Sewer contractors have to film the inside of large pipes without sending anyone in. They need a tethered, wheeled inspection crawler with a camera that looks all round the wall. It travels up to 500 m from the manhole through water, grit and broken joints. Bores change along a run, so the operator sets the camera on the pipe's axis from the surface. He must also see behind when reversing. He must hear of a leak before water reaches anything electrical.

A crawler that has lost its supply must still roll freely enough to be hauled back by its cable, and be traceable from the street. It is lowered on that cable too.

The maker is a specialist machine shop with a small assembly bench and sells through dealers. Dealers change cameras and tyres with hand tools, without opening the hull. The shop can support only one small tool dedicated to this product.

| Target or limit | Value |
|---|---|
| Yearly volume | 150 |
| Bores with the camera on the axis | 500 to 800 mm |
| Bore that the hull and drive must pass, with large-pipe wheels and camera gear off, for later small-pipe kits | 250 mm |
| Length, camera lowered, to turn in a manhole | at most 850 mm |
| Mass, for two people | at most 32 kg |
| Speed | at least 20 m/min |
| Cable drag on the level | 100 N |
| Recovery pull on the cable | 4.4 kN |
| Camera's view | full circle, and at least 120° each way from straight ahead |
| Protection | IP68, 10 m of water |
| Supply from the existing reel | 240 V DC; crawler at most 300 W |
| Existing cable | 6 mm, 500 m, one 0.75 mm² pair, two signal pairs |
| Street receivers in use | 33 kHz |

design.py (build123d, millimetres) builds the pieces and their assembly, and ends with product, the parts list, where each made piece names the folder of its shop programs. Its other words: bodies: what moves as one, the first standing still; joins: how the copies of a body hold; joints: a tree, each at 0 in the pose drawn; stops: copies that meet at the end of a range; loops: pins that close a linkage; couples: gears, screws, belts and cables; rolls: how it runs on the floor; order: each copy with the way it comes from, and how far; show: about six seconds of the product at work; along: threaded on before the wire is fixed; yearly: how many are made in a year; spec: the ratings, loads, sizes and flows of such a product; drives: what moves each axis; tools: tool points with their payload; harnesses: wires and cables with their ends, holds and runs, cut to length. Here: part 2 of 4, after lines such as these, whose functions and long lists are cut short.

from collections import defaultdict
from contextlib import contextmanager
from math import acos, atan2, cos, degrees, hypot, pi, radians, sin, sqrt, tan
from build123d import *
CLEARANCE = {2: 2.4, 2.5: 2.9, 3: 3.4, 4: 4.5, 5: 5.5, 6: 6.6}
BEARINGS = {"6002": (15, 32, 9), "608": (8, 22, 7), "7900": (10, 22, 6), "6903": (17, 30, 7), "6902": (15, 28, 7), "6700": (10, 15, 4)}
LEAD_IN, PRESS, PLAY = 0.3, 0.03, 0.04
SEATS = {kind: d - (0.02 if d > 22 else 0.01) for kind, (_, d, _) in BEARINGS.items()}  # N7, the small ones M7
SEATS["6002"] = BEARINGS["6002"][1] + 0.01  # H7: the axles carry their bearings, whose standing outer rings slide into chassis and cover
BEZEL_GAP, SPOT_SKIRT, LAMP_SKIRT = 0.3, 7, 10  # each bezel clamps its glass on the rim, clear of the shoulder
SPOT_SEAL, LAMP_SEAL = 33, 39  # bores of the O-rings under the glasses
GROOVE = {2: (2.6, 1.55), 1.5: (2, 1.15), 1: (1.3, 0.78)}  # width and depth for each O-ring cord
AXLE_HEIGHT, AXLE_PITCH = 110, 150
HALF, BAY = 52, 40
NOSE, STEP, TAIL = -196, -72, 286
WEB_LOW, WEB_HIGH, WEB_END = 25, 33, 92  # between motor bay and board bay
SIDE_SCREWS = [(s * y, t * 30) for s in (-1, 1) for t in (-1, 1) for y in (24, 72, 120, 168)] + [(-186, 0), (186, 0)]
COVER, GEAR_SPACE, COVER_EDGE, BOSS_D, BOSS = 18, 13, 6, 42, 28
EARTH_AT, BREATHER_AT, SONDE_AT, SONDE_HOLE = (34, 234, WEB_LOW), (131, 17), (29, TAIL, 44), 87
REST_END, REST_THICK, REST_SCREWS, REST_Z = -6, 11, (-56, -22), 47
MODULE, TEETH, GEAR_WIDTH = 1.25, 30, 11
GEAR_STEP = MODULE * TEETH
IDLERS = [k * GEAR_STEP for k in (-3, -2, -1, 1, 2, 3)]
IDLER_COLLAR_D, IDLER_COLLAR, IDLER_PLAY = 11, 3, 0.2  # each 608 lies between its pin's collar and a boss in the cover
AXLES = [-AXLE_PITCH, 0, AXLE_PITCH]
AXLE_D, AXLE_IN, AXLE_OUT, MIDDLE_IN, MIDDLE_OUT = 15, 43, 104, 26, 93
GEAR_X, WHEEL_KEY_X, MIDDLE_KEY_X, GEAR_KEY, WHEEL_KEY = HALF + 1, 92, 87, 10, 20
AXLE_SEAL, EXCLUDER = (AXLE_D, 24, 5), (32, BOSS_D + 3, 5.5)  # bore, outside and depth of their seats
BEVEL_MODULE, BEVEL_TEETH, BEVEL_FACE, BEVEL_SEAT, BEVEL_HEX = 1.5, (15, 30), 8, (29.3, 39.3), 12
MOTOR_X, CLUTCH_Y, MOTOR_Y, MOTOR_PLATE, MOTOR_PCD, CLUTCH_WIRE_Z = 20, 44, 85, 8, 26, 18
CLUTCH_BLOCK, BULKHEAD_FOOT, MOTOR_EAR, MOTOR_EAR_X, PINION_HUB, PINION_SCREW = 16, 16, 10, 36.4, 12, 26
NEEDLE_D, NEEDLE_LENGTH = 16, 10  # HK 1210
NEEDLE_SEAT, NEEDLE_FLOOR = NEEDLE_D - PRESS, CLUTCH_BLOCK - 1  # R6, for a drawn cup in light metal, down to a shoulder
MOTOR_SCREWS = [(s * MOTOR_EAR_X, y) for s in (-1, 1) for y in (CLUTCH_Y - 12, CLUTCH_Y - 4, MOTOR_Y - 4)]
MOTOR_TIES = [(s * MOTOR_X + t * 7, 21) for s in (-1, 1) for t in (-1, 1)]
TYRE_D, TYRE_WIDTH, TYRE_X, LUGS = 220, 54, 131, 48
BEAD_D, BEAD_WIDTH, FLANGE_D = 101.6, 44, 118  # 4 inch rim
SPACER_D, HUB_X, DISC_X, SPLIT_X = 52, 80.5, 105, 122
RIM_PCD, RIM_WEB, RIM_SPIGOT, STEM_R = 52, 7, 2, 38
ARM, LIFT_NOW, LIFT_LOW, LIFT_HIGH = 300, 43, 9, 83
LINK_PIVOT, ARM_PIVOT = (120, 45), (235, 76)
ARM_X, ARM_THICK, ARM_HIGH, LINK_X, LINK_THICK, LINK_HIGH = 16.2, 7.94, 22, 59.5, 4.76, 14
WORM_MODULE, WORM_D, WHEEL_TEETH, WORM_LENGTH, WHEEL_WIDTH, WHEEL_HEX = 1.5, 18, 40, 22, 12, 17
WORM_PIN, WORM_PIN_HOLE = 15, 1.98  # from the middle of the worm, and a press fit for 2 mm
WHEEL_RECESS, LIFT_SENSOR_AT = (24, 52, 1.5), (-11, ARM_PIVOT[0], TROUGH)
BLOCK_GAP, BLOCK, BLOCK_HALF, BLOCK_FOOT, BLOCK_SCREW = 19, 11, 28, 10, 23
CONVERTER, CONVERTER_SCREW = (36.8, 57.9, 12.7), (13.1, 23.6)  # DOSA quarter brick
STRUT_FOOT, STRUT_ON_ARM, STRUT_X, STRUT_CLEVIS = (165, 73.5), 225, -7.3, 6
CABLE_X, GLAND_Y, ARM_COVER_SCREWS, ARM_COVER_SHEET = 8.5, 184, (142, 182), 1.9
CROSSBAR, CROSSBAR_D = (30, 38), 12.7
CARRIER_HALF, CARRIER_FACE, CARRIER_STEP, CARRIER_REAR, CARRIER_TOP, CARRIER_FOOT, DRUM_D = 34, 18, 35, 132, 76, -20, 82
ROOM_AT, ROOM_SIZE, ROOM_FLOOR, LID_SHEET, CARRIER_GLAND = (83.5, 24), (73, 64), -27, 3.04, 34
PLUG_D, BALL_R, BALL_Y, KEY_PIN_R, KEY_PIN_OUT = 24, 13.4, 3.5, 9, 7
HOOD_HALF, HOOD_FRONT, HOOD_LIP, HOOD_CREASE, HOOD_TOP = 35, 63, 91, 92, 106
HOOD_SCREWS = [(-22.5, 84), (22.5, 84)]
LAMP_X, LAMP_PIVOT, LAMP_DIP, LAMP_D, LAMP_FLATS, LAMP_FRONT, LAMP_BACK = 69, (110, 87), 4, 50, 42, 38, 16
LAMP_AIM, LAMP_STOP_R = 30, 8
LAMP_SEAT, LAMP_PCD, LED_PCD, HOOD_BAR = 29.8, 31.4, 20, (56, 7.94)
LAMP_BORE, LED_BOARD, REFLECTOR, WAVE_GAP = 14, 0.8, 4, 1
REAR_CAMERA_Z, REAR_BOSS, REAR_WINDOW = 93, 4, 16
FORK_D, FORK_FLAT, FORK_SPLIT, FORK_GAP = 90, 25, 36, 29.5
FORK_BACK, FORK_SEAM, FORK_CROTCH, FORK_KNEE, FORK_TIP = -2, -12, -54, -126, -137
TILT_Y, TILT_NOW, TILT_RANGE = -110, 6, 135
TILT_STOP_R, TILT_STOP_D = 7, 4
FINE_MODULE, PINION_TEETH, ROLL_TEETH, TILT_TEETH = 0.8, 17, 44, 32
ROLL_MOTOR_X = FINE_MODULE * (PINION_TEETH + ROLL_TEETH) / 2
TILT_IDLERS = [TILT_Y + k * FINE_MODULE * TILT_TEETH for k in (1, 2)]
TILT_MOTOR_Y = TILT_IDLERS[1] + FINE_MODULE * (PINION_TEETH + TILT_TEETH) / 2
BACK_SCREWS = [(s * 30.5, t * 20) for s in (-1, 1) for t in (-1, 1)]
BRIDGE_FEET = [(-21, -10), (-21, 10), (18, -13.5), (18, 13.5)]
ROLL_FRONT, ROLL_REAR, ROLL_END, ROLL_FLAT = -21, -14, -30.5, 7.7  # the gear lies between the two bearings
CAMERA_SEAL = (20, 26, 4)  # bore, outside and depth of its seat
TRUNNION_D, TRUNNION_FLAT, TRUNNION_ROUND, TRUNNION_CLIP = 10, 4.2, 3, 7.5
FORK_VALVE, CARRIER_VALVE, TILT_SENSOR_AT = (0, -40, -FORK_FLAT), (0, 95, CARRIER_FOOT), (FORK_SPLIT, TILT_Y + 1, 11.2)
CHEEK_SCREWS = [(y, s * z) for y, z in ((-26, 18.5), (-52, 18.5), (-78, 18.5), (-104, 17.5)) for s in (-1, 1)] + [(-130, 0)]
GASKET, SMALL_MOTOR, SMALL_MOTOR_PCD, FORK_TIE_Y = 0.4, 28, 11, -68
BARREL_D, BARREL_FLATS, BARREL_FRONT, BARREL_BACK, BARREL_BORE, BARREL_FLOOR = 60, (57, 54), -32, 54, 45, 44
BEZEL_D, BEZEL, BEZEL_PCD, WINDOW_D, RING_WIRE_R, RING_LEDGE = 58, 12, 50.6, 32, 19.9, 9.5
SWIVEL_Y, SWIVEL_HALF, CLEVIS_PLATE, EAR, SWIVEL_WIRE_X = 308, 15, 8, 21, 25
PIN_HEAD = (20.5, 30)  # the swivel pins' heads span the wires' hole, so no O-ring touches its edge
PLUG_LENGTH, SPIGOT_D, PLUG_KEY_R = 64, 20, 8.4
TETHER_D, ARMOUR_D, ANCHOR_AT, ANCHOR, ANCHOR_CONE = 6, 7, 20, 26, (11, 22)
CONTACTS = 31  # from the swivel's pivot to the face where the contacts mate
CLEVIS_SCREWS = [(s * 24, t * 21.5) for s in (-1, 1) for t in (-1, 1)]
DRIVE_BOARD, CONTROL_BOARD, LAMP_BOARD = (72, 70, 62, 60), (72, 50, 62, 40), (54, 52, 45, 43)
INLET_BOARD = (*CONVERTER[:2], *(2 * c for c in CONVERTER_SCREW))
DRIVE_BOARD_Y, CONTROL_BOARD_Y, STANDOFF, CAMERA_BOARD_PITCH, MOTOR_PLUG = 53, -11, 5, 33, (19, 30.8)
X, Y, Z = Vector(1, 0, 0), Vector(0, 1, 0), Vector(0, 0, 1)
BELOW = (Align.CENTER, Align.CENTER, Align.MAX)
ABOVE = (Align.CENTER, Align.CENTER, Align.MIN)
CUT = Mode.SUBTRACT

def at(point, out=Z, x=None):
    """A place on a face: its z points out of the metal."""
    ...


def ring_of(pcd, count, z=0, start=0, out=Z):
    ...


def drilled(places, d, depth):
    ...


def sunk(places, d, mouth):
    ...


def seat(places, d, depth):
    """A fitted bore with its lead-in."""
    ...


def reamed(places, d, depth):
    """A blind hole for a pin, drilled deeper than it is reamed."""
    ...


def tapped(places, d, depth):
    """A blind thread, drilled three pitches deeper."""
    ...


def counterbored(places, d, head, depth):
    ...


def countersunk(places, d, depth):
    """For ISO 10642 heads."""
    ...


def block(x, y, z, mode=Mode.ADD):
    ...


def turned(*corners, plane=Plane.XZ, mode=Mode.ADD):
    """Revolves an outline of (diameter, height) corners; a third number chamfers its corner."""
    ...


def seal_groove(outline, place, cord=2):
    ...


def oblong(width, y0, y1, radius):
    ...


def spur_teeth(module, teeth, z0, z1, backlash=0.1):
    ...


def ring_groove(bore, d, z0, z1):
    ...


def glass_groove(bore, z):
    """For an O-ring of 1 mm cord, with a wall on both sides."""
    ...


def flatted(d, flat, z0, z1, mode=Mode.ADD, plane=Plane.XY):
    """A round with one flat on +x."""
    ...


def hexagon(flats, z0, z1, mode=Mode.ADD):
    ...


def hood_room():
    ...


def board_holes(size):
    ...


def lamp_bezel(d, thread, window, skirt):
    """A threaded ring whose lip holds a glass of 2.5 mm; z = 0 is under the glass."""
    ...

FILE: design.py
def make_lamp_housing():
    with BuildPart() as part:
        with BuildSketch(Plane.YZ):
            Polygon((HOOD_FRONT, CARRIER_TOP), (CARRIER_REAR, CARRIER_TOP), (CARRIER_REAR, HOOD_TOP), (HOOD_CREASE, HOOD_TOP), (HOOD_FRONT, HOOD_LIP), align=None)
        extrude(amount=HOOD_HALF, both=True)
        extrude(Pos(0, 0, CARRIER_TOP) * oblong(2 * HOOD_HALF - 5, 50, HOOD_FRONT + 10, 3), 12.5, mode=CUT)
        extrude(Pos(0, 0, CARRIER_TOP) * hood_room(), 26, mode=CUT)
        seal_groove(hood_room(), at((0, 0, CARRIER_TOP), -Z, -X), 1.5)
        counterbored([at((x, y, HOOD_TOP)) for x, y in HOOD_SCREWS], 4, 16, 30)
        seat([at((s * HOOD_HALF, *LAMP_PIVOT), X * s) for s in (-1, 1)], 10, 5)
        reamed([at((s * HOOD_HALF, LAMP_PIVOT[0] + t * LAMP_STOP_R, LAMP_PIVOT[1]), X * s) for s in (-1, 1) for t in (-1, 1)], 3, 3)
        with Locations(at((0, CARRIER_REAR, REAR_CAMERA_Z), Y)):  # boss for the rear camera's window
            Cylinder(REAR_WINDOW / 2 + 2, REAR_BOSS, align=ABOVE)
        window = at((0, CARRIER_REAR + REAR_BOSS, REAR_CAMERA_Z), Y)
        drilled([window], 12, REAR_BOSS + 6)
        drilled([window], REAR_WINDOW + 0.1, 2)
        drilled([window * Pos(0, 6, 0)], 2, REAR_BOSS + 6)  # leads the head's gas past the camera to the window
    return part.part


def make_hood_bar():
    with BuildPart() as part:
        Box(*HOOD_BAR, HOOD_BAR[1], align=ABOVE)
    return part.part


def make_lamp_shell():
    front, half, shoulder = LAMP_FRONT, LAMP_FLATS / 2, LAMP_FRONT - BEZEL_GAP - LAMP_SKIRT
    with BuildPart() as part:
        turned((0, -LAMP_BACK), (46, -LAMP_BACK, 1), (46, shoulder), (42.6, shoulder), (42.6, front - 8), (44, front - 8), (44, front, 0.7),  # M44 x 1
               (38, front), (38, LAMP_SEAT), (LAMP_BORE, LAMP_SEAT), (LAMP_BORE, -10), (0, -10))  # the floor under the LEDs is their heat sink
        glass_groove(LAMP_SEAL, front)
        with BuildSketch(Plane.XY.offset(-LAMP_BACK)):
            Rectangle(LAMP_D, LAMP_D)
            Rectangle(LAMP_FLATS, LAMP_FLATS, mode=CUT)
        extrude(amount=LAMP_BACK + front - 13, mode=CUT)
        tapped(ring_of(LAMP_PCD, 4, LAMP_SEAT), 2, 6)
        seat([at((half, 0, 0), X)], 9, 10)
        drilled([at((half, 0, 0), X)], 7.5, half)
    return part.part


def make_lamp_bezel():
    with BuildPart() as part:
        lamp_bezel(LAMP_D, 44, 38.5, LAMP_SKIRT)
    return part.part


def make_reflector():
    with BuildPart() as part:
        turned((0, 1), (28, 1), (28, 0), (37.6, 0), (37.6, REFLECTOR), (0, REFLECTOR))  # it stands clear of the board's copper
        cups = ring_of(LED_PCD, 6, REFLECTOR, 15) + [at((0, 0, REFLECTOR))]
        drilled(cups, 5, REFLECTOR)
        sunk(cups, 5, 9)
        drilled(ring_of(LAMP_PCD, 4, REFLECTOR), CLEARANCE[2], REFLECTOR)
    return part.part


def make_lamp_pivot():
    shell, d, clip = LAMP_X - LAMP_FLATS / 2 - HOOD_HALF, 10 - PLAY, -6 - WAVE_GAP
    with BuildPart() as part:
        turned((5, -8.5, 0.5), (d, -8.5, LEAD_IN), (d, clip), (8, clip), (8, clip + 1.05), (d, clip + 1.05), (d, -3.2), (8.4, -3.2), (8.4, -1.8), (d, -1.8), (d, 0),
               (22, 0), (22, 3, 0.5), (16, 3), (16, 5), (21, 5), (21, shell, 0.5), (9 + PRESS, shell), (9 + PRESS, shell + 7.5, 0.5), (5, shell + 7.5, 0.5))
        with BuildSketch():  # the stop pins run in these slots
            for middle in (90, 270):
                SlotArc(Edge.make_circle(LAMP_STOP_R, start_angle=middle - LAMP_AIM, end_angle=middle + LAMP_AIM), 3.2)
        extrude(amount=2.2, mode=CUT)
    return part.part


# ---------------------------------------------------------------- camera

def fork_blank(y0, y1):
    """The fork's round bar with its two flats, tapering along the arms."""
    with BuildSketch(Plane.YZ) as side:
        half = [(FORK_BACK, FORK_FLAT), (FORK_CROTCH, FORK_FLAT), (FORK_KNEE, 19), (FORK_TIP, 8)]
        Polygon(*half, *[(y, -z) for y, z in reversed(half)], align=None)
    extrude(side.sketch, FORK_D, both=True)
    with Locations(at((0, y0, 0), Y, Z)):
        Cylinder(FORK_D / 2, y1 - y0, align=ABOVE, mode=Mode.INTERSECT)


def tilt_gear_space(half=14.5):
    with BuildSketch(Plane.YZ) as space:
        with Locations(((TILT_Y + TILT_MOTOR_Y) / 2, 0)):
            SlotCenterToCenter(TILT_MOTOR_Y - TILT_Y, 2 * half)
    return space.sketch


def fork_room(play=0):
    return oblong(2 * (FORK_SPLIT - 3 - play), play - 20, 20 - play, 12 - play)


def make_fork():
    with BuildPart() as part:
        fork_blank(FORK_TIP, FORK_SEAM - GASKET)
        block((-FORK_SPLIT, FORK_SPLIT), (FORK_TIP, 0), (-FORK_D, FORK_D), Mode.INTERSECT)
        block((-FORK_GAP, FORK_GAP), (FORK_TIP, FORK_CROTCH), (-FORK_D, FORK_D), CUT)
        drilled([at((0, FORK_CROTCH + 3.5, FORK_FLAT))], 3.2, 1.5)
        # Motor room, bearing seats and gear pins
        extrude(at((0, FORK_SEAM, 0), Y) * fork_room(), FORK_CROTCH + 3 - FORK_SEAM, mode=CUT)
        tapped([at((x, FORK_SEAM - GASKET, z), Y) for x, z in BACK_SCREWS], 3, 6.5)
        for s in (-1, 1):
            pivot = [at((s * FORK_SPLIT, TILT_Y, 0), X * s)]
            seat(pivot, SEATS["6700"], 4)
            drilled(pivot, 12.5, 4.2)
            seat([at((s * (FORK_SPLIT - 4.2), TILT_Y, 0), X * s)], TRUNNION_D + 0.03, 3)
            tapped([at((s * FORK_SPLIT, y, z), X * s) for y, z in CHEEK_SCREWS], 2, 3.8)
        motor = at((-FORK_SPLIT, TILT_MOTOR_Y, 0), -X)
        drilled([motor], 5, 4)
        countersunk([motor * p for p in ring_of(SMALL_MOTOR_PCD, 2, 0, 90)], 2, 4)
        reamed([at((-FORK_SPLIT, y, 0), -X) for y in TILT_IDLERS], 4, 3.8)
        drilled([at((FORK_SPLIT, TILT_MOTOR_Y - 2, 11), X)], 6.5, 6)
        drilled([at(FORK_VALVE, -Z)], 10, 6)  # M10 x 1
    return part.part


def make_fork_cheek():
    face, room = FORK_SPLIT + GASKET, 0.4
    swing = TILT_RANGE - degrees(room / TILT_STOP_R)
    with BuildPart() as part:
        fork_blank(FORK_TIP, FORK_SEAM - GASKET)
        block((face, FORK_D), (FORK_TIP, 0), (-FORK_D, FORK_D), Mode.INTERSECT)
        extrude(tilt_gear_space(), face + 4.2, mode=CUT)
        extrude(tilt_gear_space(5), face + 6.6, mode=CUT)
        with BuildSketch(Plane.YZ):  # the ends of this groove stop the tilt
            with Locations((TILT_Y, 0)):
                SlotArc(Edge.make_circle(TILT_STOP_R, start_angle=-swing, end_angle=swing), TILT_STOP_D + 2 * room)
        extrude(amount=face + 6.2, mode=CUT)
        counterbored([at((face + 10, y, z), X) for y, z in CHEEK_SCREWS], 2, 7.5, 10)
    return part.part


def make_cheek_gasket():
    with BuildPart() as part:
        fork_blank(FORK_TIP, FORK_SEAM - GASKET)
        block((0, 0.5), (FORK_TIP, 0), (-FORK_D, FORK_D), Mode.INTERSECT)
        extrude(tilt_gear_space(), 1, mode=CUT)
        drilled([at((1, y, z), X) for y, z in CHEEK_SCREWS], CLEARANCE[2], 1)
    return part.part


def make_fork_gasket():
    with BuildPart() as part:
        Box(2 * FORK_SPLIT, 2 * FORK_FLAT, 0.5, align=ABOVE)
        extrude(fork_room(), 0.5, mode=CUT)
        drilled([at((x, y, 0.5)) for x, y in BACK_SCREWS], CLEARANCE[3], 0.5)
    return part.part


def make_fork_back():
    with BuildPart() as part:
        fork_blank(FORK_SEAM, FORK_BACK)
        extrude(at((0, ROLL_REAR, 0), Y) * fork_room(0.05), FORK_SEAM - ROLL_REAR)  # spigot
        seat([at((0, FORK_BACK, 0), Y)], *CAMERA_SEAL[1:])
        seat([at((0, ROLL_REAR, 0), -Y)], SEATS["6903"], 7)
        drilled([at((0, FORK_BACK, 0), Y)], 23, 10)
        counterbored([at((x, FORK_BACK, z), Y) for x, z in BACK_SCREWS], 3, 3.5, 10)
        feet = [at((x, ROLL_REAR, z), -Y) for x, z in BRIDGE_FEET]
        drilled(feet, 6.5, 1)
        tapped(feet, 3, 7)
    return part.part


def make_roll_bridge():
    with BuildPart() as part:
        extrude(Pos(2.5, 0, 6) * oblong(58, -18, 18, 9), 3)
        with Locations(*BRIDGE_FEET):
            Cylinder(3.2, 6, align=ABOVE)
        with Locations((0, 0, 6)):
            Cylinder(16, 10.5, align=ABOVE)
        seat([at((0, 0, 6), -Z)], SEATS["6902"], 9)
        drilled([at((0, 0, 6), -Z)], 25, 11)
        drilled([at((x, y, 9)) for x, y in BRIDGE_FEET], CLEARANCE[3], 9)
        motor = at((ROLL_MOTOR_X, 0, 6), -Z)
        drilled([motor], 5, 3)
        countersunk([motor * p for p in ring_of(SMALL_MOTOR_PCD, 2, 0, 90)], 2, 3)
    return part.part


def make_camera_axle():
    d, floor, clip = PLUG_D - PLAY, 2 * BALL_R - 5.2, ROLL_FRONT - 7
    flank = 0.95 + (d - floor) / 2
    with BuildPart() as part:
        turned((8, ROLL_END), (15, ROLL_END, LEAD_IN), (15, clip - 1.1), (14.3, clip - 1.1), (14.3, clip), (15, clip), (15, ROLL_FRONT + 0.1),  # DIN 471 groove
               (17, ROLL_FRONT + 0.1, LEAD_IN), (17, ROLL_REAR + 7), (20, ROLL_REAR + 7, LEAD_IN), (20, -1.5), (d, -1.5, LEAD_IN),
               (d, BALL_Y - flank), (floor, BALL_Y - 0.95), (floor, BALL_Y + 0.95), (d, BALL_Y + flank),
               (d, 12), (20.8, 12), (20.8, 14.65), (d, 14.65), (d, 24, 1), (12, 24), (12, -2), (8, -2))
        block((ROLL_FLAT, 9), (-9, 9), (ROLL_FRONT, ROLL_REAR), CUT)
        drilled([at((KEY_PIN_R, 0, 24))], 3.1, KEY_PIN_OUT + 0.5)
    return part.part


def make_roll_gear():
    with BuildPart() as part:
        Cylinder(9.5, ROLL_REAR - ROLL_FRONT, align=ABOVE)
        spur_teeth(FINE_MODULE, ROLL_TEETH, 0.5, 4.3)
        flatted(17 + PLAY, ROLL_FLAT + PLAY / 2, 0, ROLL_REAR - ROLL_FRONT, CUT)
    return part.part


def make_camera_pinion():
    with BuildPart() as part:
        spur_teeth(FINE_MODULE, PINION_TEETH, 0, 3.6)
        flatted(3 + PLAY, 1 + PLAY / 2, 0, 3.6, CUT)
    return part.part


def make_tilt_idler():
    with BuildPart() as part:
        Cylinder(4, 0.5, align=ABOVE)
        spur_teeth(FINE_MODULE, TILT_TEETH, 0.5, 4.3)
        seat([at((0, 0, 4.3))], 4.03, 4.3)
    return part.part


def trunnion(bore, flange, flat_angle=0):
    """z = 0 is the barrel's side. One O-ring seals in the fork and one in the barrel; a flat drives it and an E-clip holds it."""
    bearing, d, clip = FORK_SPLIT - BARREL_FLATS[0] / 2, TRUNNION_D - PLAY, -TRUNNION_CLIP
    groove = lambda floor, z, width: [(d, z), (floor, z), (floor, z + width), (d, z + width)]
    turned((bore, clip - 2.3), (d, clip - 2.3, LEAD_IN), *groove(8, clip - 1.05, 1.05), *groove(8.4, -2.2, 1.4), *groove(8.4, 1.4, 1.4),
           (d, bearing - 4), (TRUNNION_D + 0.01, bearing - 3.7), (TRUNNION_D + 0.01, bearing), (11.5, bearing), (11.5, bearing + flange), (bore, bearing + flange))
    with Locations(Rot(0, 0, flat_angle) * Pos(TRUNNION_FLAT + 1, 0, 0.2 - TRUNNION_ROUND)):
        Box(2, d, d, align=BELOW, mode=CUT)
    return bearing


def make_tilt_trunnion():
    with BuildPart() as part:
        bearing = trunnion(0, 0.8, -TILT_NOW)
        spur_teeth(FINE_MODULE, TILT_TEETH, bearing + 0.8, bearing + 4.2)
        with Locations(*ring_of(2 * TILT_STOP_R, 1, bearing + 4.2, -TILT_NOW)):  # stop lug, toward the barrel's back
            Cylinder(TILT_STOP_D / 2, 2, align=ABOVE)
    return part.part


def make_hollow_trunnion():
    with BuildPart() as part:
        trunnion(6, 1.8)
    return part.part


def make_barrel():
    front = at((0, BARREL_FRONT, 0), -Y)
    with BuildPart() as part:
        with BuildSketch(Plane(front)):
            Circle(BARREL_D / 2)
            Rectangle(*BARREL_FLATS, mode=Mode.INTERSECT)
        extrude(amount=BARREL_FRONT - BARREL_BACK - 1)
        with Locations(at((0, 0, 0), X, -Y)):
            Cylinder(BARREL_BACK, BARREL_D, mode=Mode.INTERSECT)
        seat([front], BARREL_BORE, BARREL_FLOOR - BARREL_FRONT)
        tapped([front * p for p in ring_of(BEZEL_PCD, 4, 0, 45)], 2, 5.2)
        tapped([at((0, BARREL_FLOOR, s * CAMERA_BOARD_PITCH / 2), -Y) for s in (-1, 1)], 3, 3.8)
        flatted(TRUNNION_D, TRUNNION_FLAT + PLAY / 2, -BARREL_D / 2, BARREL_D / 2, CUT, Plane.YZ)
        seat([at((s * BARREL_FLATS[0] / 2, 0, 0), X * s) for s in (-1, 1)], TRUNNION_D + 0.02, TRUNNION_ROUND)
    return part.part


def ring_channel(inset=0):
    """The LEDs' channel goes round four posts, so that the bezel's screws stay outside the sealed room."""
    rim = BEZEL_D / 2 - 1 - inset
    with BuildSketch() as channel:
        Circle(rim)
        with PolarLocations(BEZEL_PCD / 2, 4, 45):
            Circle(3.1 + inset, mode=CUT)
        fillet([v for v in channel.vertices() if hypot(v.X, v.Y) > rim - 0.01 and abs(v.Y) > 1], 1.8)
        Circle(WINDOW_D / 2 + 1 + inset, mode=CUT)
    return channel.sketch


def make_camera_bezel():
    spigot = BARREL_BORE - 0.06
    with BuildPart() as part:
        turned((19, -4), (spigot, -4, LEAD_IN), (spigot, -2.8), (43.4, -2.8), (43.4, -1.4), (spigot, -1.4), (spigot, 0), (BEZEL_D, 0), (BEZEL_D, BEZEL, LEAD_IN),
               (WINDOW_D + 0.1, BEZEL, LEAD_IN), (WINDOW_D + 0.1, BEZEL - 3), (29, BEZEL - 3), (29, 2), (19, 2))
        for inset, floor in ((1, 4.5), (0, RING_LEDGE)):  # the light ring lies below the rim, on a ledge that runs all round
            extrude(Pos(0, 0, floor) * ring_channel(inset), BEZEL, mode=CUT)
        counterbored(ring_of(BEZEL_PCD, 4, BEZEL, 45), 2, BEZEL - 6, BEZEL)
        drilled(ring_of(24, 2, 2), CLEARANCE[2], 6)
        drilled([at((0, RING_WIRE_R, 4.5))], 2.6, 9)
        extrude(Pos(0, 0, 1) * oblong(10, 18.6, 25, 2.1), 3.5, mode=CUT)
    return part.part


def make_light_ring():  # bedded in polyurethane sealant, whose joint takes up the acrylic's growth
    with BuildPart() as part:
        extrude(ring_channel(0.3), 2)
    return part.part


# ---------------------------------------------------------------- cable swivel

def make_clevis():
    pivot = SWIVEL_Y - TAIL
    with BuildPart() as part:
        with BuildSketch(Plane.YZ):
            with Locations((pivot, 0)):
                Circle(13)
                Rectangle(pivot, 26, align=(Align.MAX, Align.CENTER))
        extrude(amount=SWIVEL_HALF + EAR, both=True)
        block((-SWIVEL_HALF, SWIVEL_HALF), (0, 50), (-20, 20), CUT)
        extrude(at((0, 0, 0), Y) * oblong(2 * (SWIVEL_HALF + EAR), -27, 27, 6), CLEVIS_PLATE)
        seat([at((s * PIN_HEAD[0], pivot, 0), X * s) for s in (-1, 1)], 12, PIN_HEAD[0] - SWIVEL_HALF)
        for d, depth in ((19.5, 0.9), (16, 7), (15, SWIVEL_HALF + EAR - PIN_HEAD[0])):  # M16 x 1
            drilled([at((s * (SWIVEL_HALF + EAR), pivot, 0), X * s) for s in (-1, 1)], d, depth)
        drilled([at((x, 0, z), -Y) for x, z in CLEVIS_SCREWS], CLEARANCE[6], CLEVIS_PLATE)
        drilled([at((SWIVEL_WIRE_X, 0, 0), -Y)], 7, pivot)
        drilled([at((SWIVEL_WIRE_X, 0, 0), -Y)], 12.4, 0.9)
    return part.part


def make_swivel():
    half, r = SWIVEL_HALF - 0.2, SWIVEL_Y - TAIL - CLEVIS_PLATE - 0.1
    with BuildPart() as part:
        with BuildSketch(Plane.YZ) as side:  # the square heel stops it level
            Polygon((-r, -r), (r, -r), (r, CONTACTS - 4), (-r, CONTACTS - 4), align=None)
            fillet(side.vertices().group_by(Axis.Y)[0].sort_by(Axis.X)[-1], r)
        extrude(amount=half, both=True)
        end = CONTACTS + 12
        turned((0, CONTACTS - 4), (24, CONTACTS - 4), (24, CONTACTS - 1), (26, CONTACTS - 1), (26, end, 1), (0, end))  # M26 x 1.5
        drilled([at((0, 0, end))], SPIGOT_D, 12)
        sunk([at((0, 0, end))], SPIGOT_D, SPIGOT_D + 1.4)
        reamed([at((PLUG_KEY_R, 0, CONTACTS))], 3, 7)
        drilled([at((0, 0, end))], 12, 21)
        drilled([at((0, 0, end))], 10, end)
        seat([at((s * half, 0, 0), X * s) for s in (-1, 1)], 12, half)
    return part.part


def make_swivel_pin():
    """A sliding sleeve, open at both ends so that the wires can be led round their corner."""
    d = 12 - PLAY
    grooves = [corner for z in (11, 17) for corner in ((d, z), (10.1, z), (10.1, z + 1.6), (d, z + 1.6))]
    with BuildPart() as part:
        turned((7.5, 7, 0.8), (d, 7, LEAD_IN), *grooves, (d, PIN_HEAD[0]), (14.8, PIN_HEAD[0]), (14.8, PIN_HEAD[1] - 0.1, LEAD_IN), (7.5, PIN_HEAD[1] - 0.1, 0.8))
        drilled([at((8, 0, SWIVEL_WIRE_X), X)], 7, 8)
    return part.part


def make_swivel_cap():
    end = PIN_HEAD[1] - SWIVEL_HALF - EAR
    with BuildPart() as part:
        turned((0, end), (16, end, 0.7), (16, -2.1), (14.6, -2.1), (14.6, -0.8), (16.5, -0.8), (16.5, 0), (23, 0), (23, 2.5, 0.5), (0, 2.5))  # M16 x 1
        with BuildSketch(Plane.XY.offset(1)):
            SlotOverall(17, 2.5)
        extrude(amount=1.5, mode=CUT)
    return part.part


def make_cable_plug():
    d, shoulder = SPIGOT_D - PLAY, ANCHOR_AT + ANCHOR
    with BuildPart() as part:
        turned((12, 0), (d, 0, 0.5), (d, 8.3), (d - 2.3, 8.3), (d - 2.3, 10.3), (d, 10.3), (d, 12), (23, 12), (23, 15), (19, 15), (19, shoulder + 2),
               (10, PLUG_LENGTH), (ARMOUR_D, PLUG_LENGTH), (ARMOUR_D, shoulder), (12, shoulder))
        with BuildSketch():  # the key pin finds this slot before any contact meets
            SlotCenterPoint((SPIGOT_D / 2, 0), (PLUG_KEY_R, 0), 3.1)
        extrude(amount=KEY_PIN_OUT + 0.3, mode=CUT)
    return part.part


def make_tether_anchor():
    """The tether's aramid is splayed in this cone and potted; a pull wedges it tighter."""
    with BuildPart() as part:
        turned((ANCHOR_CONE[0], 0), (12 - PLAY, 0), (12 - PLAY, ANCHOR, LEAD_IN), (6.5, ANCHOR), (6.5, ANCHOR_CONE[1]))
    return part.part


def make_plug_nut():
    with BuildPart() as part:
        turned((26, 0), (26.3, 0), (26.3, -3.8, LEAD_IN), (31, -3.8, 0.5), (31, 19, 1), (19.2, 19), (19.2, 15), (26.2, 15), (26.2, 11), (26, 11))  # M26 x 1.5
    return part.part


# ---------------------------------------------------------------- bare boards

def square_board(size, pegs=()):
    with BuildPart() as part:
        extrude(oblong(size[0], -size[1] / 2, size[1] / 2, 5), 1.6)
        drilled([at((x, y, 1.6)) for x, y in board_holes(size)], 3.2, 1.6)
        for x, y in pegs:
            drilled([at((x, y, 1.6))], 3, 1.6)
    return part.part


def round_board(d, thick, holes, hole_d):
    with BuildPart() as part:
        turned((0, 0), (d, 0), (d, thick), (0, thick))
        drilled([Pos(0, 0, thick) * p for p in holes], hole_d, thick)
    return part.part


def make_drive_board():
    return square_board(DRIVE_BOARD, [(k * MOTOR_PLUG[0], MOTOR_PLUG[1]) for k in (-1, 0, 1)])


def make_control_board():
    return square_board(CONTROL_BOARD)


def make_lamp_board():
    return square_board(LAMP_BOARD)


def make_inlet_board():
    return square_board(INLET_BOARD)


def make_camera_board():
    return round_board(BARREL_BORE - 2, 1.6, ring_of(CAMERA_BOARD_PITCH, 2, 0, 90), 3.2)


def make_led_board():
    return round_board(37.6, LED_BOARD, ring_of(LAMP_PCD, 4), 2.2)


def make_led_ring():
    with BuildPart() as part:
        extrude(ring_channel(1.2), 1)
    return part.part


# ---------------------------------------------------------------- bought parts

def make_screw(standard, d, length):
    head, high = {"ISO4762": (1.5 * d + 0.8, d), "ISO7380": (1.8 * d, 0.55 * d), "ISO10642": (2.24 * d, 0)}[standard]
    top = [(d, 0), (head, 0), (head, high, high * (0.1 if standard == "ISO4762" else 0.7))] if high else [(d, (d - head) / 2), (head, 0)]
    with BuildPart() as part:
        turned((0, -length), (d, -length, 0.1 * d), *top, (0, high))
        hexagon(0.6 * d, high - 0.4 * d, high, CUT)
    return part.part


def make_tube(bore, d, length):
    with BuildPart() as part:
        turned((bore, 0), (d, 0), (d, length), (bore, length))
    return part.part


def make_bearing_ring(kind, outer):
    bore, d, width = BEARINGS[kind]
    race = bore + 0.32 * (d - bore)
    return make_tube(race + 0.1, d, width) if outer else make_tube(bore, race, width)


def make_lip_seal(bore, d, width):
    with BuildPart() as part:
        turned((bore - 0.3, 0.6), (bore + 1, 0), (bore + 2.4, 0), (bore + 2.8, width - 1), (d - 2, width - 1), (d - 2, 0), (d, 0), (d, width), (bore + 1, width))
    return part.part


def make_twin_lip_seal(bore, d, width):
    """One lip faces the water and one the gas inside."""
    wet, dry, heel = width / 2 - 0.5, width / 2 + 0.7, max(d - 4, bore + 4)
    with BuildPart() as part:
        turned((bore - 0.3, 0.6), (bore + 1, 0), (bore + 2.4, 0), (bore + 2.8, wet), (d - 2, wet), (d - 2, 0), (d, 0), (d, width), (heel, width), (heel, dry),
               (bore + 2.8, dry), (bore + 2.4, width), (bore + 1, width), (bore - 0.3, width - 0.6), (bore + 1, width / 2))
    return part.part


def make_v_ring():
    """It is stretched on its seat; z = 0 is the face that its lip runs on."""
    bore, high = EXCLUDER[0], EXCLUDER[2] + HUB_X - HALF - BOSS
    with BuildPart() as part:
        turned((bore - 1, 2.2), (bore + 7, -0.2), (bore + 8, 0.3), (bore + 2.5, 2.4), (bore + 8, 2.4), (bore + 8, high), (bore - 1, high))
    return part.part


def make_wave_washer():
    """Three waves, at their free height; z = 0 is the middle."""
    thick, free = 0.2, WAVE_GAP + 0.4
    edge = lambda r: Edge.make_spline([Vector(r * cos(k * pi / 12), r * sin(k * pi / 12), ((free - thick) * -cos(k * pi / 4) - thick) / 2) for k in range(24)], periodic=True)
    with BuildPart() as part:
        add(Solid.extrude(Face.make_surface_from_curves(edge(5.25), edge(7.9)), Z * thick))
    return part.part


def make_o_ring(bore, cord):
    with BuildPart() as part:
        Torus((bore + cord) / 2, cord / 2)
    return part.part


def make_cover_seal(outline, cord=2):
    """An O-ring as it lies in its groove; z = 0 is the joint face."""
    width, depth = GROOVE[cord]
    path = Pos(0, 0, depth - cord / 2) * outline.faces()[0].outer_wire().offset_2d(1.2 + width / 2)
    with BuildPart() as part:
        with BuildSketch(Plane(path @ 0, z_dir=path % 0)):
            Circle(cord / 2)
        sweep(path=path)
    return part.part


def make_key(width, length, outline=SlotOverall):
    """z = 0 is the shaft's surface."""
    with BuildPart() as part:
        with BuildSketch(Plane.XY.offset(-(width + 1) / 2)):
            outline(length, width)
        extrude(amount=width)
    return part.part


def make_clip(groove, d, thick, gap=0.8):
    with BuildPart() as part:
        turned((groove, 0), (d, 0), (d, thick), (groove, thick))
        block((0, d), (-gap * groove / 2, gap * groove / 2), (0, thick), CUT)
    return part.part


def make_pivot_bush():
    with BuildPart() as part:
        turned((10.04, -4), (12, -4, LEAD_IN), (12, 0), (16, 0), (16, 1), (10.04, 1))
    return part.part


def make_bevel_gear(wheel):
    """The apex of the pitch cone is the origin."""
    teeth, other = BEVEL_TEETH[::-1] if wheel else BEVEL_TEETH
    m, cone = BEVEL_MODULE, atan2(teeth, other)
    reach = m * hypot(teeth, other) / 2
    small = 1 - BEVEL_FACE / reach
    on = lambda high, k=1: (k * (reach * sin(cone) + high * cos(cone)), k * (reach * cos(cone) - high * sin(cone)))
    corner = lambda high, k=1: (2 * on(high, k)[0], on(high, k)[1])
    virtual, pressure = reach * tan(cone), radians(20)

    def flank(high, side, k):
        roll = acos(min(virtual * cos(pressure) / (virtual + high), 1))
        angle = (pi * m / 4 + 0.1) / virtual + tan(roll) - roll - tan(pressure) + pressure
        r, z = on(high, k)
        return (r * cos(angle / cos(cone)), side * r * sin(angle / cos(cone)), z)

    front, back = [x - MOTOR_X for x in BEVEL_SEAT] if wheel else (on(-2 * m, small)[1], CLUTCH_Y - 2)
    hub, highs = (30 if wheel else PINION_HUB), [m * h for h in (-1.25, -0.5, 0, 0.5, 1, 1.5)]
    with BuildPart() as part:
        turned((0, front), (corner(-2 * m, small)[0], front), corner(m, small), corner(m), corner(-1.8 * m), (hub, on(-1.8 * m)[1]), (hub, back), (0, back))
        gap = Solid.make_loft([Wire.make_polygon([flank(h, -1, k) for h in highs] + [flank(h, 1, k) for h in highs[::-1]]) for k in (small - 0.04, 1.1)], True)
        with PolarLocations(0, teeth, 0 if wheel else 180 / teeth):
            add(gap, mode=CUT)
        if wheel:
            hexagon(BEVEL_HEX, front, back, CUT)
        else:
            flatted(8, 3, 0, back, CUT)
            drilled([at((hub / 2, 0, PINION_SCREW), X)], 3, hub / 2)
    return part.part


def make_worm_wheel():
    """Its throat wraps the worm, whose thread has generated each gap."""
    m, half, slant = WORM_MODULE, WHEEL_WIDTH / 2, tan(radians(20))
    worm_r, wheel_r = WORM_D / 2, m * WHEEL_TEETH / 2

    def flank(share, side, z):
        """Where a point of the worm's flank, in the plane z, touches the wheel."""
        y = (1 - share) * (worm_r - 1.6 * m) + share * sqrt((worm_r + m) ** 2 - z ** 2)
        r, deep = hypot(y, z), y - worm_r
        along = side * (pi * m / 4 + 0.06 - (r - worm_r) * slant) + m / 2 * atan2(z, y)
        contact = deep / (side * slant * y / r + m / 2 * z / r ** 2)
        return Vector(wheel_r - deep, contact, z).rotate(Axis.Z, degrees((along - contact) / wheel_r))

    def section(z):
        a, b = ([flank(share, side, z) for share in (0, 0.5, 1)] for side in (-1, 1))
        root = wheel_r + worm_r - sqrt((worm_r + 1.25 * m) ** 2 - z ** 2)
        floor = Wire.make_polygon([a[2], (root, a[2].Y, z), (root, b[2].Y, z), b[2]], close=False)
        return Wire([Edge.make_three_point_arc(*a), *floor.edges(), Edge.make_three_point_arc(*b[::-1]), Edge.make_line(b[0], a[0])])

    with BuildPart() as part:
        turned((0, -half), (2 * wheel_r + 3 * m, -half, 0.5), (2 * wheel_r + 3 * m, half, 0.5), (0, half))
        Torus(wheel_r + worm_r, worm_r - m, mode=CUT)
        with PolarLocations(0, WHEEL_TEETH, 180 / WHEEL_TEETH):
            add(Solid.make_loft([section(k * (half + 0.2) / 2) for k in range(-2, 3)]), mode=CUT)
        for s in (-1, 1):
            ring_groove(*WHEEL_RECESS[:2], s * (half - WHEEL_RECESS[2]), s * half)
        hexagon(WHEEL_HEX, -half, half, CUT)
    return part.part


def make_motor_case(steps, pilot, shaft, screws, screw_d):
    """z = 0 is the mounting face; steps are (diameter, length) behind it."""
    corners, z = [(shaft + 0.2, -5), (shaft + 0.2, 1.5), (pilot, 1.5), (pilot, 0)], 0
    for d, length in steps:
        corners += [(d, z), (d, z - length)]
        z -= length
    with BuildPart() as part:
        turned((0, -5), *corners, (0, z))
        drilled(screws, screw_d, 2 * screw_d + 0.5)
    return part.part


def make_motor_shaft(d, length):
    with BuildPart() as part:
        Cylinder(d / 2, 5, align=BELOW)
        flatted(d, d / 2 - 0.5, 0, length)
    return part.part


def make_keyed_shaft():
    with BuildPart() as part:
        turned((0, -5), (8, -5), (8, 25, LEAD_IN), (0, 25))
        block((0, 5.2), (-1.5, 1.5), (10, 24))
    return part.part


def make_pinned_shaft():
    with BuildPart() as part:
        turned((0, -5), (5, -5), (5, 18, LEAD_IN), (0, 18))
        drilled([at((2.5, 0, BLOCK_GAP + BLOCK - WORM_PIN), X)], 2, 5)
    return part.part

def make_clutch_case():
    with BuildPart() as part:
        turned((8.2, -5), (8.2, 1.5), (16, 1.5), (16, 0), (36, 0), (36, -32), (14.2, -32), (14.2, -5))
        drilled(ring_of(MOTOR_PCD, 4, 0, 45), 3, 6.5)
    return part.part


def make_clutch_rotor():
    with BuildPart() as part:
        turned((0, -32), (14, -32), (14, -5), (8, -5), (8, 2), (0, 2))
        flatted(8, 3, 2, 27)
        drilled([at((0, 0, -32), -Z)], 8, 17)
        block((0, 5.4), (-1.5, 1.5), (-32, -15), CUT)
    return part.part


def make_tyre():
    """With its tube and valve; z = 0 is the middle of the tread."""
    half, bead = TYRE_WIDTH / 2, BEAD_WIDTH / 2
    seat_r, lip_r, r = BEAD_D / 2 - 1.1, FLANGE_D / 2 + 0.5, TYRE_D / 2
    with BuildPart() as part:
        with BuildSketch(Plane.XZ):
            with BuildLine():
                Polyline((lip_r, bead), (seat_r, bead), (seat_r, -bead), (lip_r, -bead))
                for s in (-1, 1):
                    ThreePointArc((lip_r, s * bead), (83, s * half), (r - 6, s * (half - 3.5)))
                ThreePointArc((r - 6, half - 3.5), (r, 0), (r - 6, 3.5 - half))
            make_face()
            fillet([v for v in vertices() if v.X > r - 7], 4)
        revolve(axis=Axis.Z)
        with BuildPart(mode=Mode.PRIVATE) as groove:
            with BuildSketch(Plane.YZ):
                Polygon((-0.5, 3), (1, 3), (3, 7), (3, 12), (1.2, 15), (1.8, 30), (-1.8, 30), (-1.4, 14.5), (0.6, 11.5), (0.8, 7.5), align=None)
            extrude(amount=r + 1, both=True)
            with BuildSketch(Plane.XZ):
                Polygon((r - 3, 0), (r - 4.5, 13), (r - 8, 21.5), (r - 20, half + 0.5), (r + 1, half + 0.5), (r + 1, 0), align=None)
            extrude(amount=5, both=True, mode=Mode.INTERSECT)
        add([Rot(0, 0, 180 * k / LUGS) * Rot(180 * k, 0, 0) * groove.part for k in range(2 * LUGS)], mode=CUT)
        with BuildSketch(Plane.XZ):
            with Locations((78.5, 0)):
                RectangleRounded(48, 44, 17)
        revolve(axis=Axis.Z, mode=CUT)
        root = SPLIT_X - TYRE_X - 8
        block((-3, 3), (STEM_R, seat_r + 1), (root + 0.5, root + 6.5))
        with Locations((0, STEM_R, root)):
            Cylinder(3.8, 32, align=ABOVE)
    return part.part


def make_strut_half(rod):
    """Along z from its eye."""
    with BuildPart() as part:
        with Locations(at((0, 0, 0), X)):
            Cylinder(5.5, 5)
        block((-2.5, 2.5), (-3, 3), (0, 12))
        if rod:
            turned((0, 11), (6, 11), (6, 130), (0, 130))
        else:
            turned((0, 11), (15, 11, 2), (15, 112, 1), (6.1, 112), (6.1, 24), (0, 24))
        drilled([at((3, 0, 0), X)], 8, 6)
    return part.part


def make_gland():
    with BuildPart() as part:
        turned((0, -5.5), (8, -5.5), (8, 5), (10.5, 5), (10.5, 15, 2), (0, 15))
        hexagon(11, 0, 3)
        hexagon(11, 5, 11)
        drilled([at((0, 0, 15))], 5, 21)
    return part.part


def make_cable_clip():
    """z = 0 is the face it is screwed to; the cable runs along y."""
    screw = ARM_X + ARM_THICK / 2 - CABLE_X
    with BuildPart() as part:
        block((0, screw + 3.5), (-3.5, 3.5), (0, 1.2))
        with Locations(at((0, 0, 3.4), Y)):
            Cylinder(3.3, 7)
            Cylinder(2.5, 7, mode=CUT)
        drilled([at((screw, 0, 2))], CLEARANCE[3], 2)
    return part.part


def make_tie_mount():
    with BuildPart() as part:
        Box(12, 12, 1, align=ABOVE)
        Box(6, 3, 3.5, align=ABOVE)
        block((-1.6, 1.6), (-2, 2), (1, 2.5), CUT)
    return part.part


def make_standoff():
    with BuildPart() as part:
        hexagon(5.5, 0, STANDOFF)
        Cylinder(1.5, 3, align=BELOW)
        drilled([at((0, 0, STANDOFF))], 3, 4.2)
    return part.part


def make_converter():
    with BuildPart() as part:
        Box(*CONVERTER, align=ABOVE)
        drilled([at((s * CONVERTER_SCREW[0], t * CONVERTER_SCREW[1], 0), -Z) for s in (-1, 1) for t in (-1, 1)], 3.3, CONVERTER[2])
    return part.part


def make_fill_valve():
    with BuildPart() as part:
        turned((0, -5), (10, -5), (10, 0), (17, 0), (17, 1), (8, 1), (8, 5.5), (6, 5.5), (6, 8), (0, 8))
    return part.part


def contact_places(earth):
    """Contacts 1 to 6 and the earth, in the frame of the joint, which both halves share."""
    return ring_of(7, 6) + [at((0, 0, 0))] * earth


def make_contacts(male, earth=False):
    """z = 0 is the mating face; the earth meets first."""
    with BuildPart() as part:
        Cylinder(5.98, 9, align=BELOW)
        for n, place in enumerate(contact_places(earth), 1):
            with Locations(place):
                Cylinder(0.5, 11 if n == 7 else 8, mode=Mode.ADD if male else CUT)
    return part.part


def make_potting():
    with BuildPart() as part:
        turned((TETHER_D, 0), (ANCHOR_CONE[0], 0), (6.5, ANCHOR_CONE[1]), (6.5, ANCHOR), (TETHER_D, ANCHOR))
    return part.part


def make_slip_ring(rotor, d, length):
    with BuildPart() as part:
        if rotor:
            turned((0, 2), (d - 1.5, 2), (d - 1.5, length - 2), (4, length - 2), (4, length + 2), (0, length + 2))
        else:
            turned((0, 0), (d - 0.05, 0), (d - 0.05, length), (4.1, length), (4.1, length - 2), (d - 1.4, length - 2), (d - 1.4, 2), (0, 2))
    return part.part


def make_spot_bulb():
    with BuildPart() as part:
        turned((0, -14), (9, -14), (10, -10.5), (20, -8), (28, -4), (31.9, -1.5), (31.9, 0), (0, 0))
        for d, z in ((29.5, 0), (26, -3), (19, -6.5), (9, -9)):  # faceted mirror
            with BuildSketch(Plane.XY.offset(z)):
                RegularPolygon(d / 2, 24)
        loft(ruled=True, mode=CUT)
        turned((0, -9), (4, -9), (4, -3, 1), (0, -3))
        with Locations(*ring_of(4, 2, -14)):  # G4 pins
            Cylinder(0.35, 5, align=BELOW)
    return part.part


def make_lampholder():
    with BuildPart() as part:
        Cylinder(5, 5.5, align=ABOVE)
        drilled(ring_of(4, 2, 5.5), 0.7, 5.2)
    return part.part


def make_zoom_module():
    with BuildPart() as part:
        with BuildSketch():
            RectangleRounded(29, 29, 3)
        extrude(amount=-42)
        turned((0, 0), (18, 0), (18, 12), (15, 12), (13, 10), (0, 11))
        drilled(ring_of(24, 2), 2, 5)
    return part.part


def make_sonde():
    """The coil stands clear of the hull, in a plastic rod."""
    with BuildPart() as part:
        turned((0, -8), (10, -8, 0.7), (10, 0), (14, 0), (14, 75, 3), (0, 75))
    return part.part


def make_box(x, y, z):
    with BuildPart() as part:
        Box(x, y, z, align=ABOVE)
    return part.part


def make_ball():
    with BuildPart() as part:
        Sphere(2.5)
    return part.part


# ---------------------------------------------------------------- assembly, in its order

PLACES, BODIES, JOINS, ORDER, JOINTS, COUPLES = defaultdict(list), defaultdict(list), [], [[]], [], []
SIDES = {1: "left", -1: "right"}
SCREW_NAMES = {"ISO4762": "Cap screw", "ISO7380": "Button screw", "ISO10642": "Flat screw"}

BODY = Pos(0, 0, AXLE_HEIGHT)
ARMS = BODY * Pos(0, *ARM_PIVOT) * Rot(-LIFT_NOW, 0, 0)
LINKS = BODY * Pos(0, *LINK_PIVOT) * Rot(-LIFT_NOW, 0, 0)
HEAD = Pos((LINKS * Pos(0, -ARM, 0)).position - Vector(0, *CROSSBAR))
TILT = HEAD * Pos(0, TILT_Y, 0)
BARREL = TILT * Rot(TILT_NOW, 0, 0)
CAMERA_FACE = BARREL * at((0, BARREL_FRONT, 0), -Y)
SWIVEL = BODY * at((0, SWIVEL_Y, 0), Y, -X)
CARRIER_SIDE = HEAD * at((CARRIER_HALF, *ROOM_AT), X)
LAMPS = {s: HEAD * Pos(s * LAMP_X, *LAMP_PIVOT) * Rot(LAMP_DIP, 0, 0) * at((0, 0, 0), -Y, X * -s) for s in SIDES}
STRUT_LOW, STRUT_HIGH = (BODY * Pos(STRUT_X, *STRUT_FOOT)).position, (ARMS * Pos(STRUT_X, -STRUT_ON_ARM, 0)).position
STRUT_WAY = (STRUT_HIGH - STRUT_LOW).normalized()


def xyz(vector):
    return [round(v, 4) for v in vector]


def spot(frame, *point):
    return xyz((frame * Pos(*point or (0, 0, 0))).position)


def way_of(frame, direction=Z):
    return (frame * Pos(direction)).position - frame.position


def step(names, way, travel):
    move = {"path": [xyz(v) for v in way]} if isinstance(way, list) else {"from": xyz(way), "travel": travel}
    ORDER[-1].append({"put": names, **(move if ORDER[-1] else {})})


def copy_of(name, place, body):
    PLACES[name].append(place)
    BODIES[body].append(f"{name}-{len(PLACES[name])}")
    return BODIES[body][-1]


def fit(name, places, body="chassis", way=None, travel=40, **joins):
    """One step of the assembly. Pieces come from their own +z unless a way or a path is given."""
    places = places if isinstance(places, list) else [places]
    names = [copy_of(name, place, body) for place in places]
    step(names, way or way_of(places[0]), travel)
    JOINS.extend([n, other, kind] for n in names for kind, other in joins.items())
    return names[0]


def unit(names, place, bodies, way=None, travel=40, **joins):
    """The fixed and the moving part of a bought unit."""
    copies = [copy_of(name, place, body) for name, body in zip(names, bodies)]
    step(copies, way or way_of(place), travel)
    JOINS.extend([copies[0], other, kind] for kind, other in joins.items())
    return copies


def bearing(kind, place, housing, outer_body, inner_body, way=None):
    """The outer ring is pressed into the housing; with None it is a sliding fit."""
    return unit([f"Bearing {kind} outer", f"Bearing {kind} inner"], place, [outer_body, inner_body], way, **({"press": housing} if housing else {}))[1]


def screws(standard, d, length, places, body="chassis"):
    fit(f"{SCREW_NAMES[standard]} M{d}x{length}", places, body, travel=length + 20)


def pivot_ends(places, body):
    for place in places:
        fit("Pivot washer", place, body)
        screws("ISO7380", 5, 10, place * Pos(0, 0, 1.2), body)


def fill_valve(place, body="chassis"):
    fit("Fill valve", place, body)
    fit("Valve cap", place * Pos(0, 0, 1) * Rot(0, 0, 20), body)


def board(name, floor, holes, body="chassis"):
    fit("Standoff", [floor * Pos(*h) for h in holes], body, travel=80)
    fit(name, floor * Pos(0, 0, STANDOFF), body, travel=80)
    screws("ISO7380", 3, 5, [floor * Pos(*h, STANDOFF + 1.6) for h in holes], body)


@contextmanager
def group(name, way, travel=60):
    ORDER.append([])
    yield
    steps = ORDER.pop()
    ORDER[-1].append({"group": name, "steps": steps})
    step(["@" + name], way, travel)


def hinge(name, on, place, axis=X, moves=None, **more):
    JOINTS.append({"name": name, "type": "hinge", "on": on, "moves": moves or name, "at": spot(place), "axis": xyz(axis), **more})


def couple(follows, drive, ratio, *between):
    COUPLES.append({"follows": follows, "drive": drive, "ratio": ratio, "between": list(between)})


def shaft_line(s, y, x=0):
    return BODY * at((s * x, y, 0), X * s)


def axle_name(s, y):
    return f"{SIDES[s]} " + ("middle axle" if y == 0 else "drive" if y < 0 else "rear axle")


def key_on(line, z):
    return line * at((AXLE_D / 2, 0, z), X, Z)


def fit_gear_train(s):
    train = {}
    fit("Inner seal", shaft_line(s, 0, AXLE_IN - 3.3), press="Chassis-1")
    fit("Breather", BODY * at((s * (HALF - 5), *BREATHER_AT), X * s), press="Chassis-1")
    for y in AXLES:
        body = axle_name(s, y)
        hinge(body, "chassis", shaft_line(s, y, GEAR_X))
        with group(f"{body} with bearings", X * s):  # both bearings are pressed on by their inner rings, while the axle's ends are free for the anvil
            axle = fit("Axle" if y else "Middle axle", shaft_line(s, y), body)
            JOINS.append([bearing("6002", shaft_line(s, y, AXLE_IN), None, "chassis", body, X * -s), axle, "press"])
            fit("Gear key", key_on(shaft_line(s, y), GEAR_X + GEAR_WIDTH / 2), body, travel=8)
            train[round(y / GEAR_STEP)] = body, fit("Axle gear", shaft_line(s, y, GEAR_X), body, travel=80)
            fit("Shim", shaft_line(s, y, GEAR_X + GEAR_WIDTH), body, travel=70)
            JOINS.append([bearing("6002", shaft_line(s, y, HALF + GEAR_SPACE), None, "chassis", body), axle, "press"])
    for n, y in enumerate(IDLERS, 1):
        body, k = f"{SIDES[s]} idler {n}", round(y / GEAR_STEP)
        hinge(body, "chassis", shaft_line(s, y, GEAR_X))
        pin = fit("Idler pin", shaft_line(s, y, HALF), press="Chassis-1")
        with group(body, X * s, 80):
            gear = fit("Idler", shaft_line(s, y, GEAR_X) * Rot(0, 0, k % 2 * 180 / TEETH), body)
            JOINS.append([bearing("608", shaft_line(s, y, HALF + IDLER_COLLAR), gear, body, "chassis"), pin, "press"])
        train[k] = body, gear
    for k in range(-3, 5):
        couple(train[k][0], train[k - 1][0], -1, train[k][1], train[k - 1][1])
    with group(f"{SIDES[s]} cover", X * s, 80):
        cover = fit("Side cover", shaft_line(s, 0, HALF))
        fit("Side cover seal", shaft_line(s, 0, HALF), way=X * -s)
        fit("Axle seal", [shaft_line(s, y, HALF + BOSS) * Rot(180, 0, 0) for y in AXLES], way=X * s, press=cover)  # a thin sleeve leads the lips over the key seats
    screws("ISO4762", 4, 16, [BODY * at((s * (HALF + COVER - 8), y, z), X * s) for y, z in SIDE_SCREWS])
    fit("Link rest", BODY * at((s * HALF, sum(REST_SCREWS) / 2, REST_Z), X * s))
    screws("ISO4762", 4, 16, [BODY * at((s * (HALF + REST_THICK), y, REST_Z), X * s) for y in REST_SCREWS])
    drive = axle_name(s, 0)
    fit("Bevel wheel", shaft_line(s, 0, MOTOR_X), drive, [X * -14 * s, Z * -65])
    fit("Bevel clip", BODY * at((s * (BEVEL_SEAT[0] - 1.2), 0, 0), X * s, Z), drive, -Z, 8)


def fit_motors():
    face = lambda s, y: BODY * at((s * MOTOR_X, y, 0), -Y, X * s)
    heads = lambda y: [face(s, y) * p for s in SIDES for p in ring_of(MOTOR_PCD, 4, 4.8, 45)]
    with group("motor unit", [Y * 10, Z * -70]):
        fit("Motor plate", BODY * at((0, MOTOR_Y, 0), -Y))
        fit("Motor wire bush", BODY * at((0, MOTOR_Y, CLUTCH_WIRE_Z), -Y), press="Motor plate-1")
        for s, side in SIDES.items():
            unit(["Drive motor", "Drive motor shaft"], face(s, MOTOR_Y), ["chassis", f"{side} motor"], Y)
        screws("ISO4762", 3, 10, heads(MOTOR_Y))
        with group("clutches", -Y):
            fit("Clutch block", BODY * at((0, CLUTCH_Y, 0), -Y))
            fit("Clutch wire bush", BODY * at((0, CLUTCH_Y, CLUTCH_WIRE_Z), -Y), press="Clutch block-1")
            fit("Needle bush", [face(s, CLUTCH_Y - NEEDLE_FLOOR + NEEDLE_LENGTH) for s in SIDES], way=Y, travel=60, press="Clutch block-1")
            for s, side in SIDES.items():
                unit(["Clutch", "Clutch rotor"], face(s, CLUTCH_Y), ["chassis", f"{side} motor"], Y)
            screws("ISO4762", 3, 10, heads(CLUTCH_Y))
            for n, (s, side) in enumerate(SIDES.items(), 1):
                apex = BODY * at((s * MOTOR_X, 0, 0), Y, X * s)
                pinion = fit("Bevel pinion", apex, f"{side} motor", -Y)
                fit("Set screw M3x3", apex * at((PINION_HUB / 2, 0, PINION_SCREW), X), f"{side} motor", travel=10)
                hinge(f"{side} motor", "chassis", face(s, CLUTCH_Y), Y)
                couple(f"{side} motor", axle_name(s, 0), -s * BEVEL_TEETH[1] / BEVEL_TEETH[0], pinion, f"Bevel wheel-{n}")
        screws("ISO4762", 4, 16, [BODY * at((x, MOTOR_Y, z), Y) for x, z in MOTOR_TIES])
    screws("ISO4762", 3, 16, [BODY * at((x, y, WEB_LOW - MOTOR_EAR), -Z) for x, y in MOTOR_SCREWS])
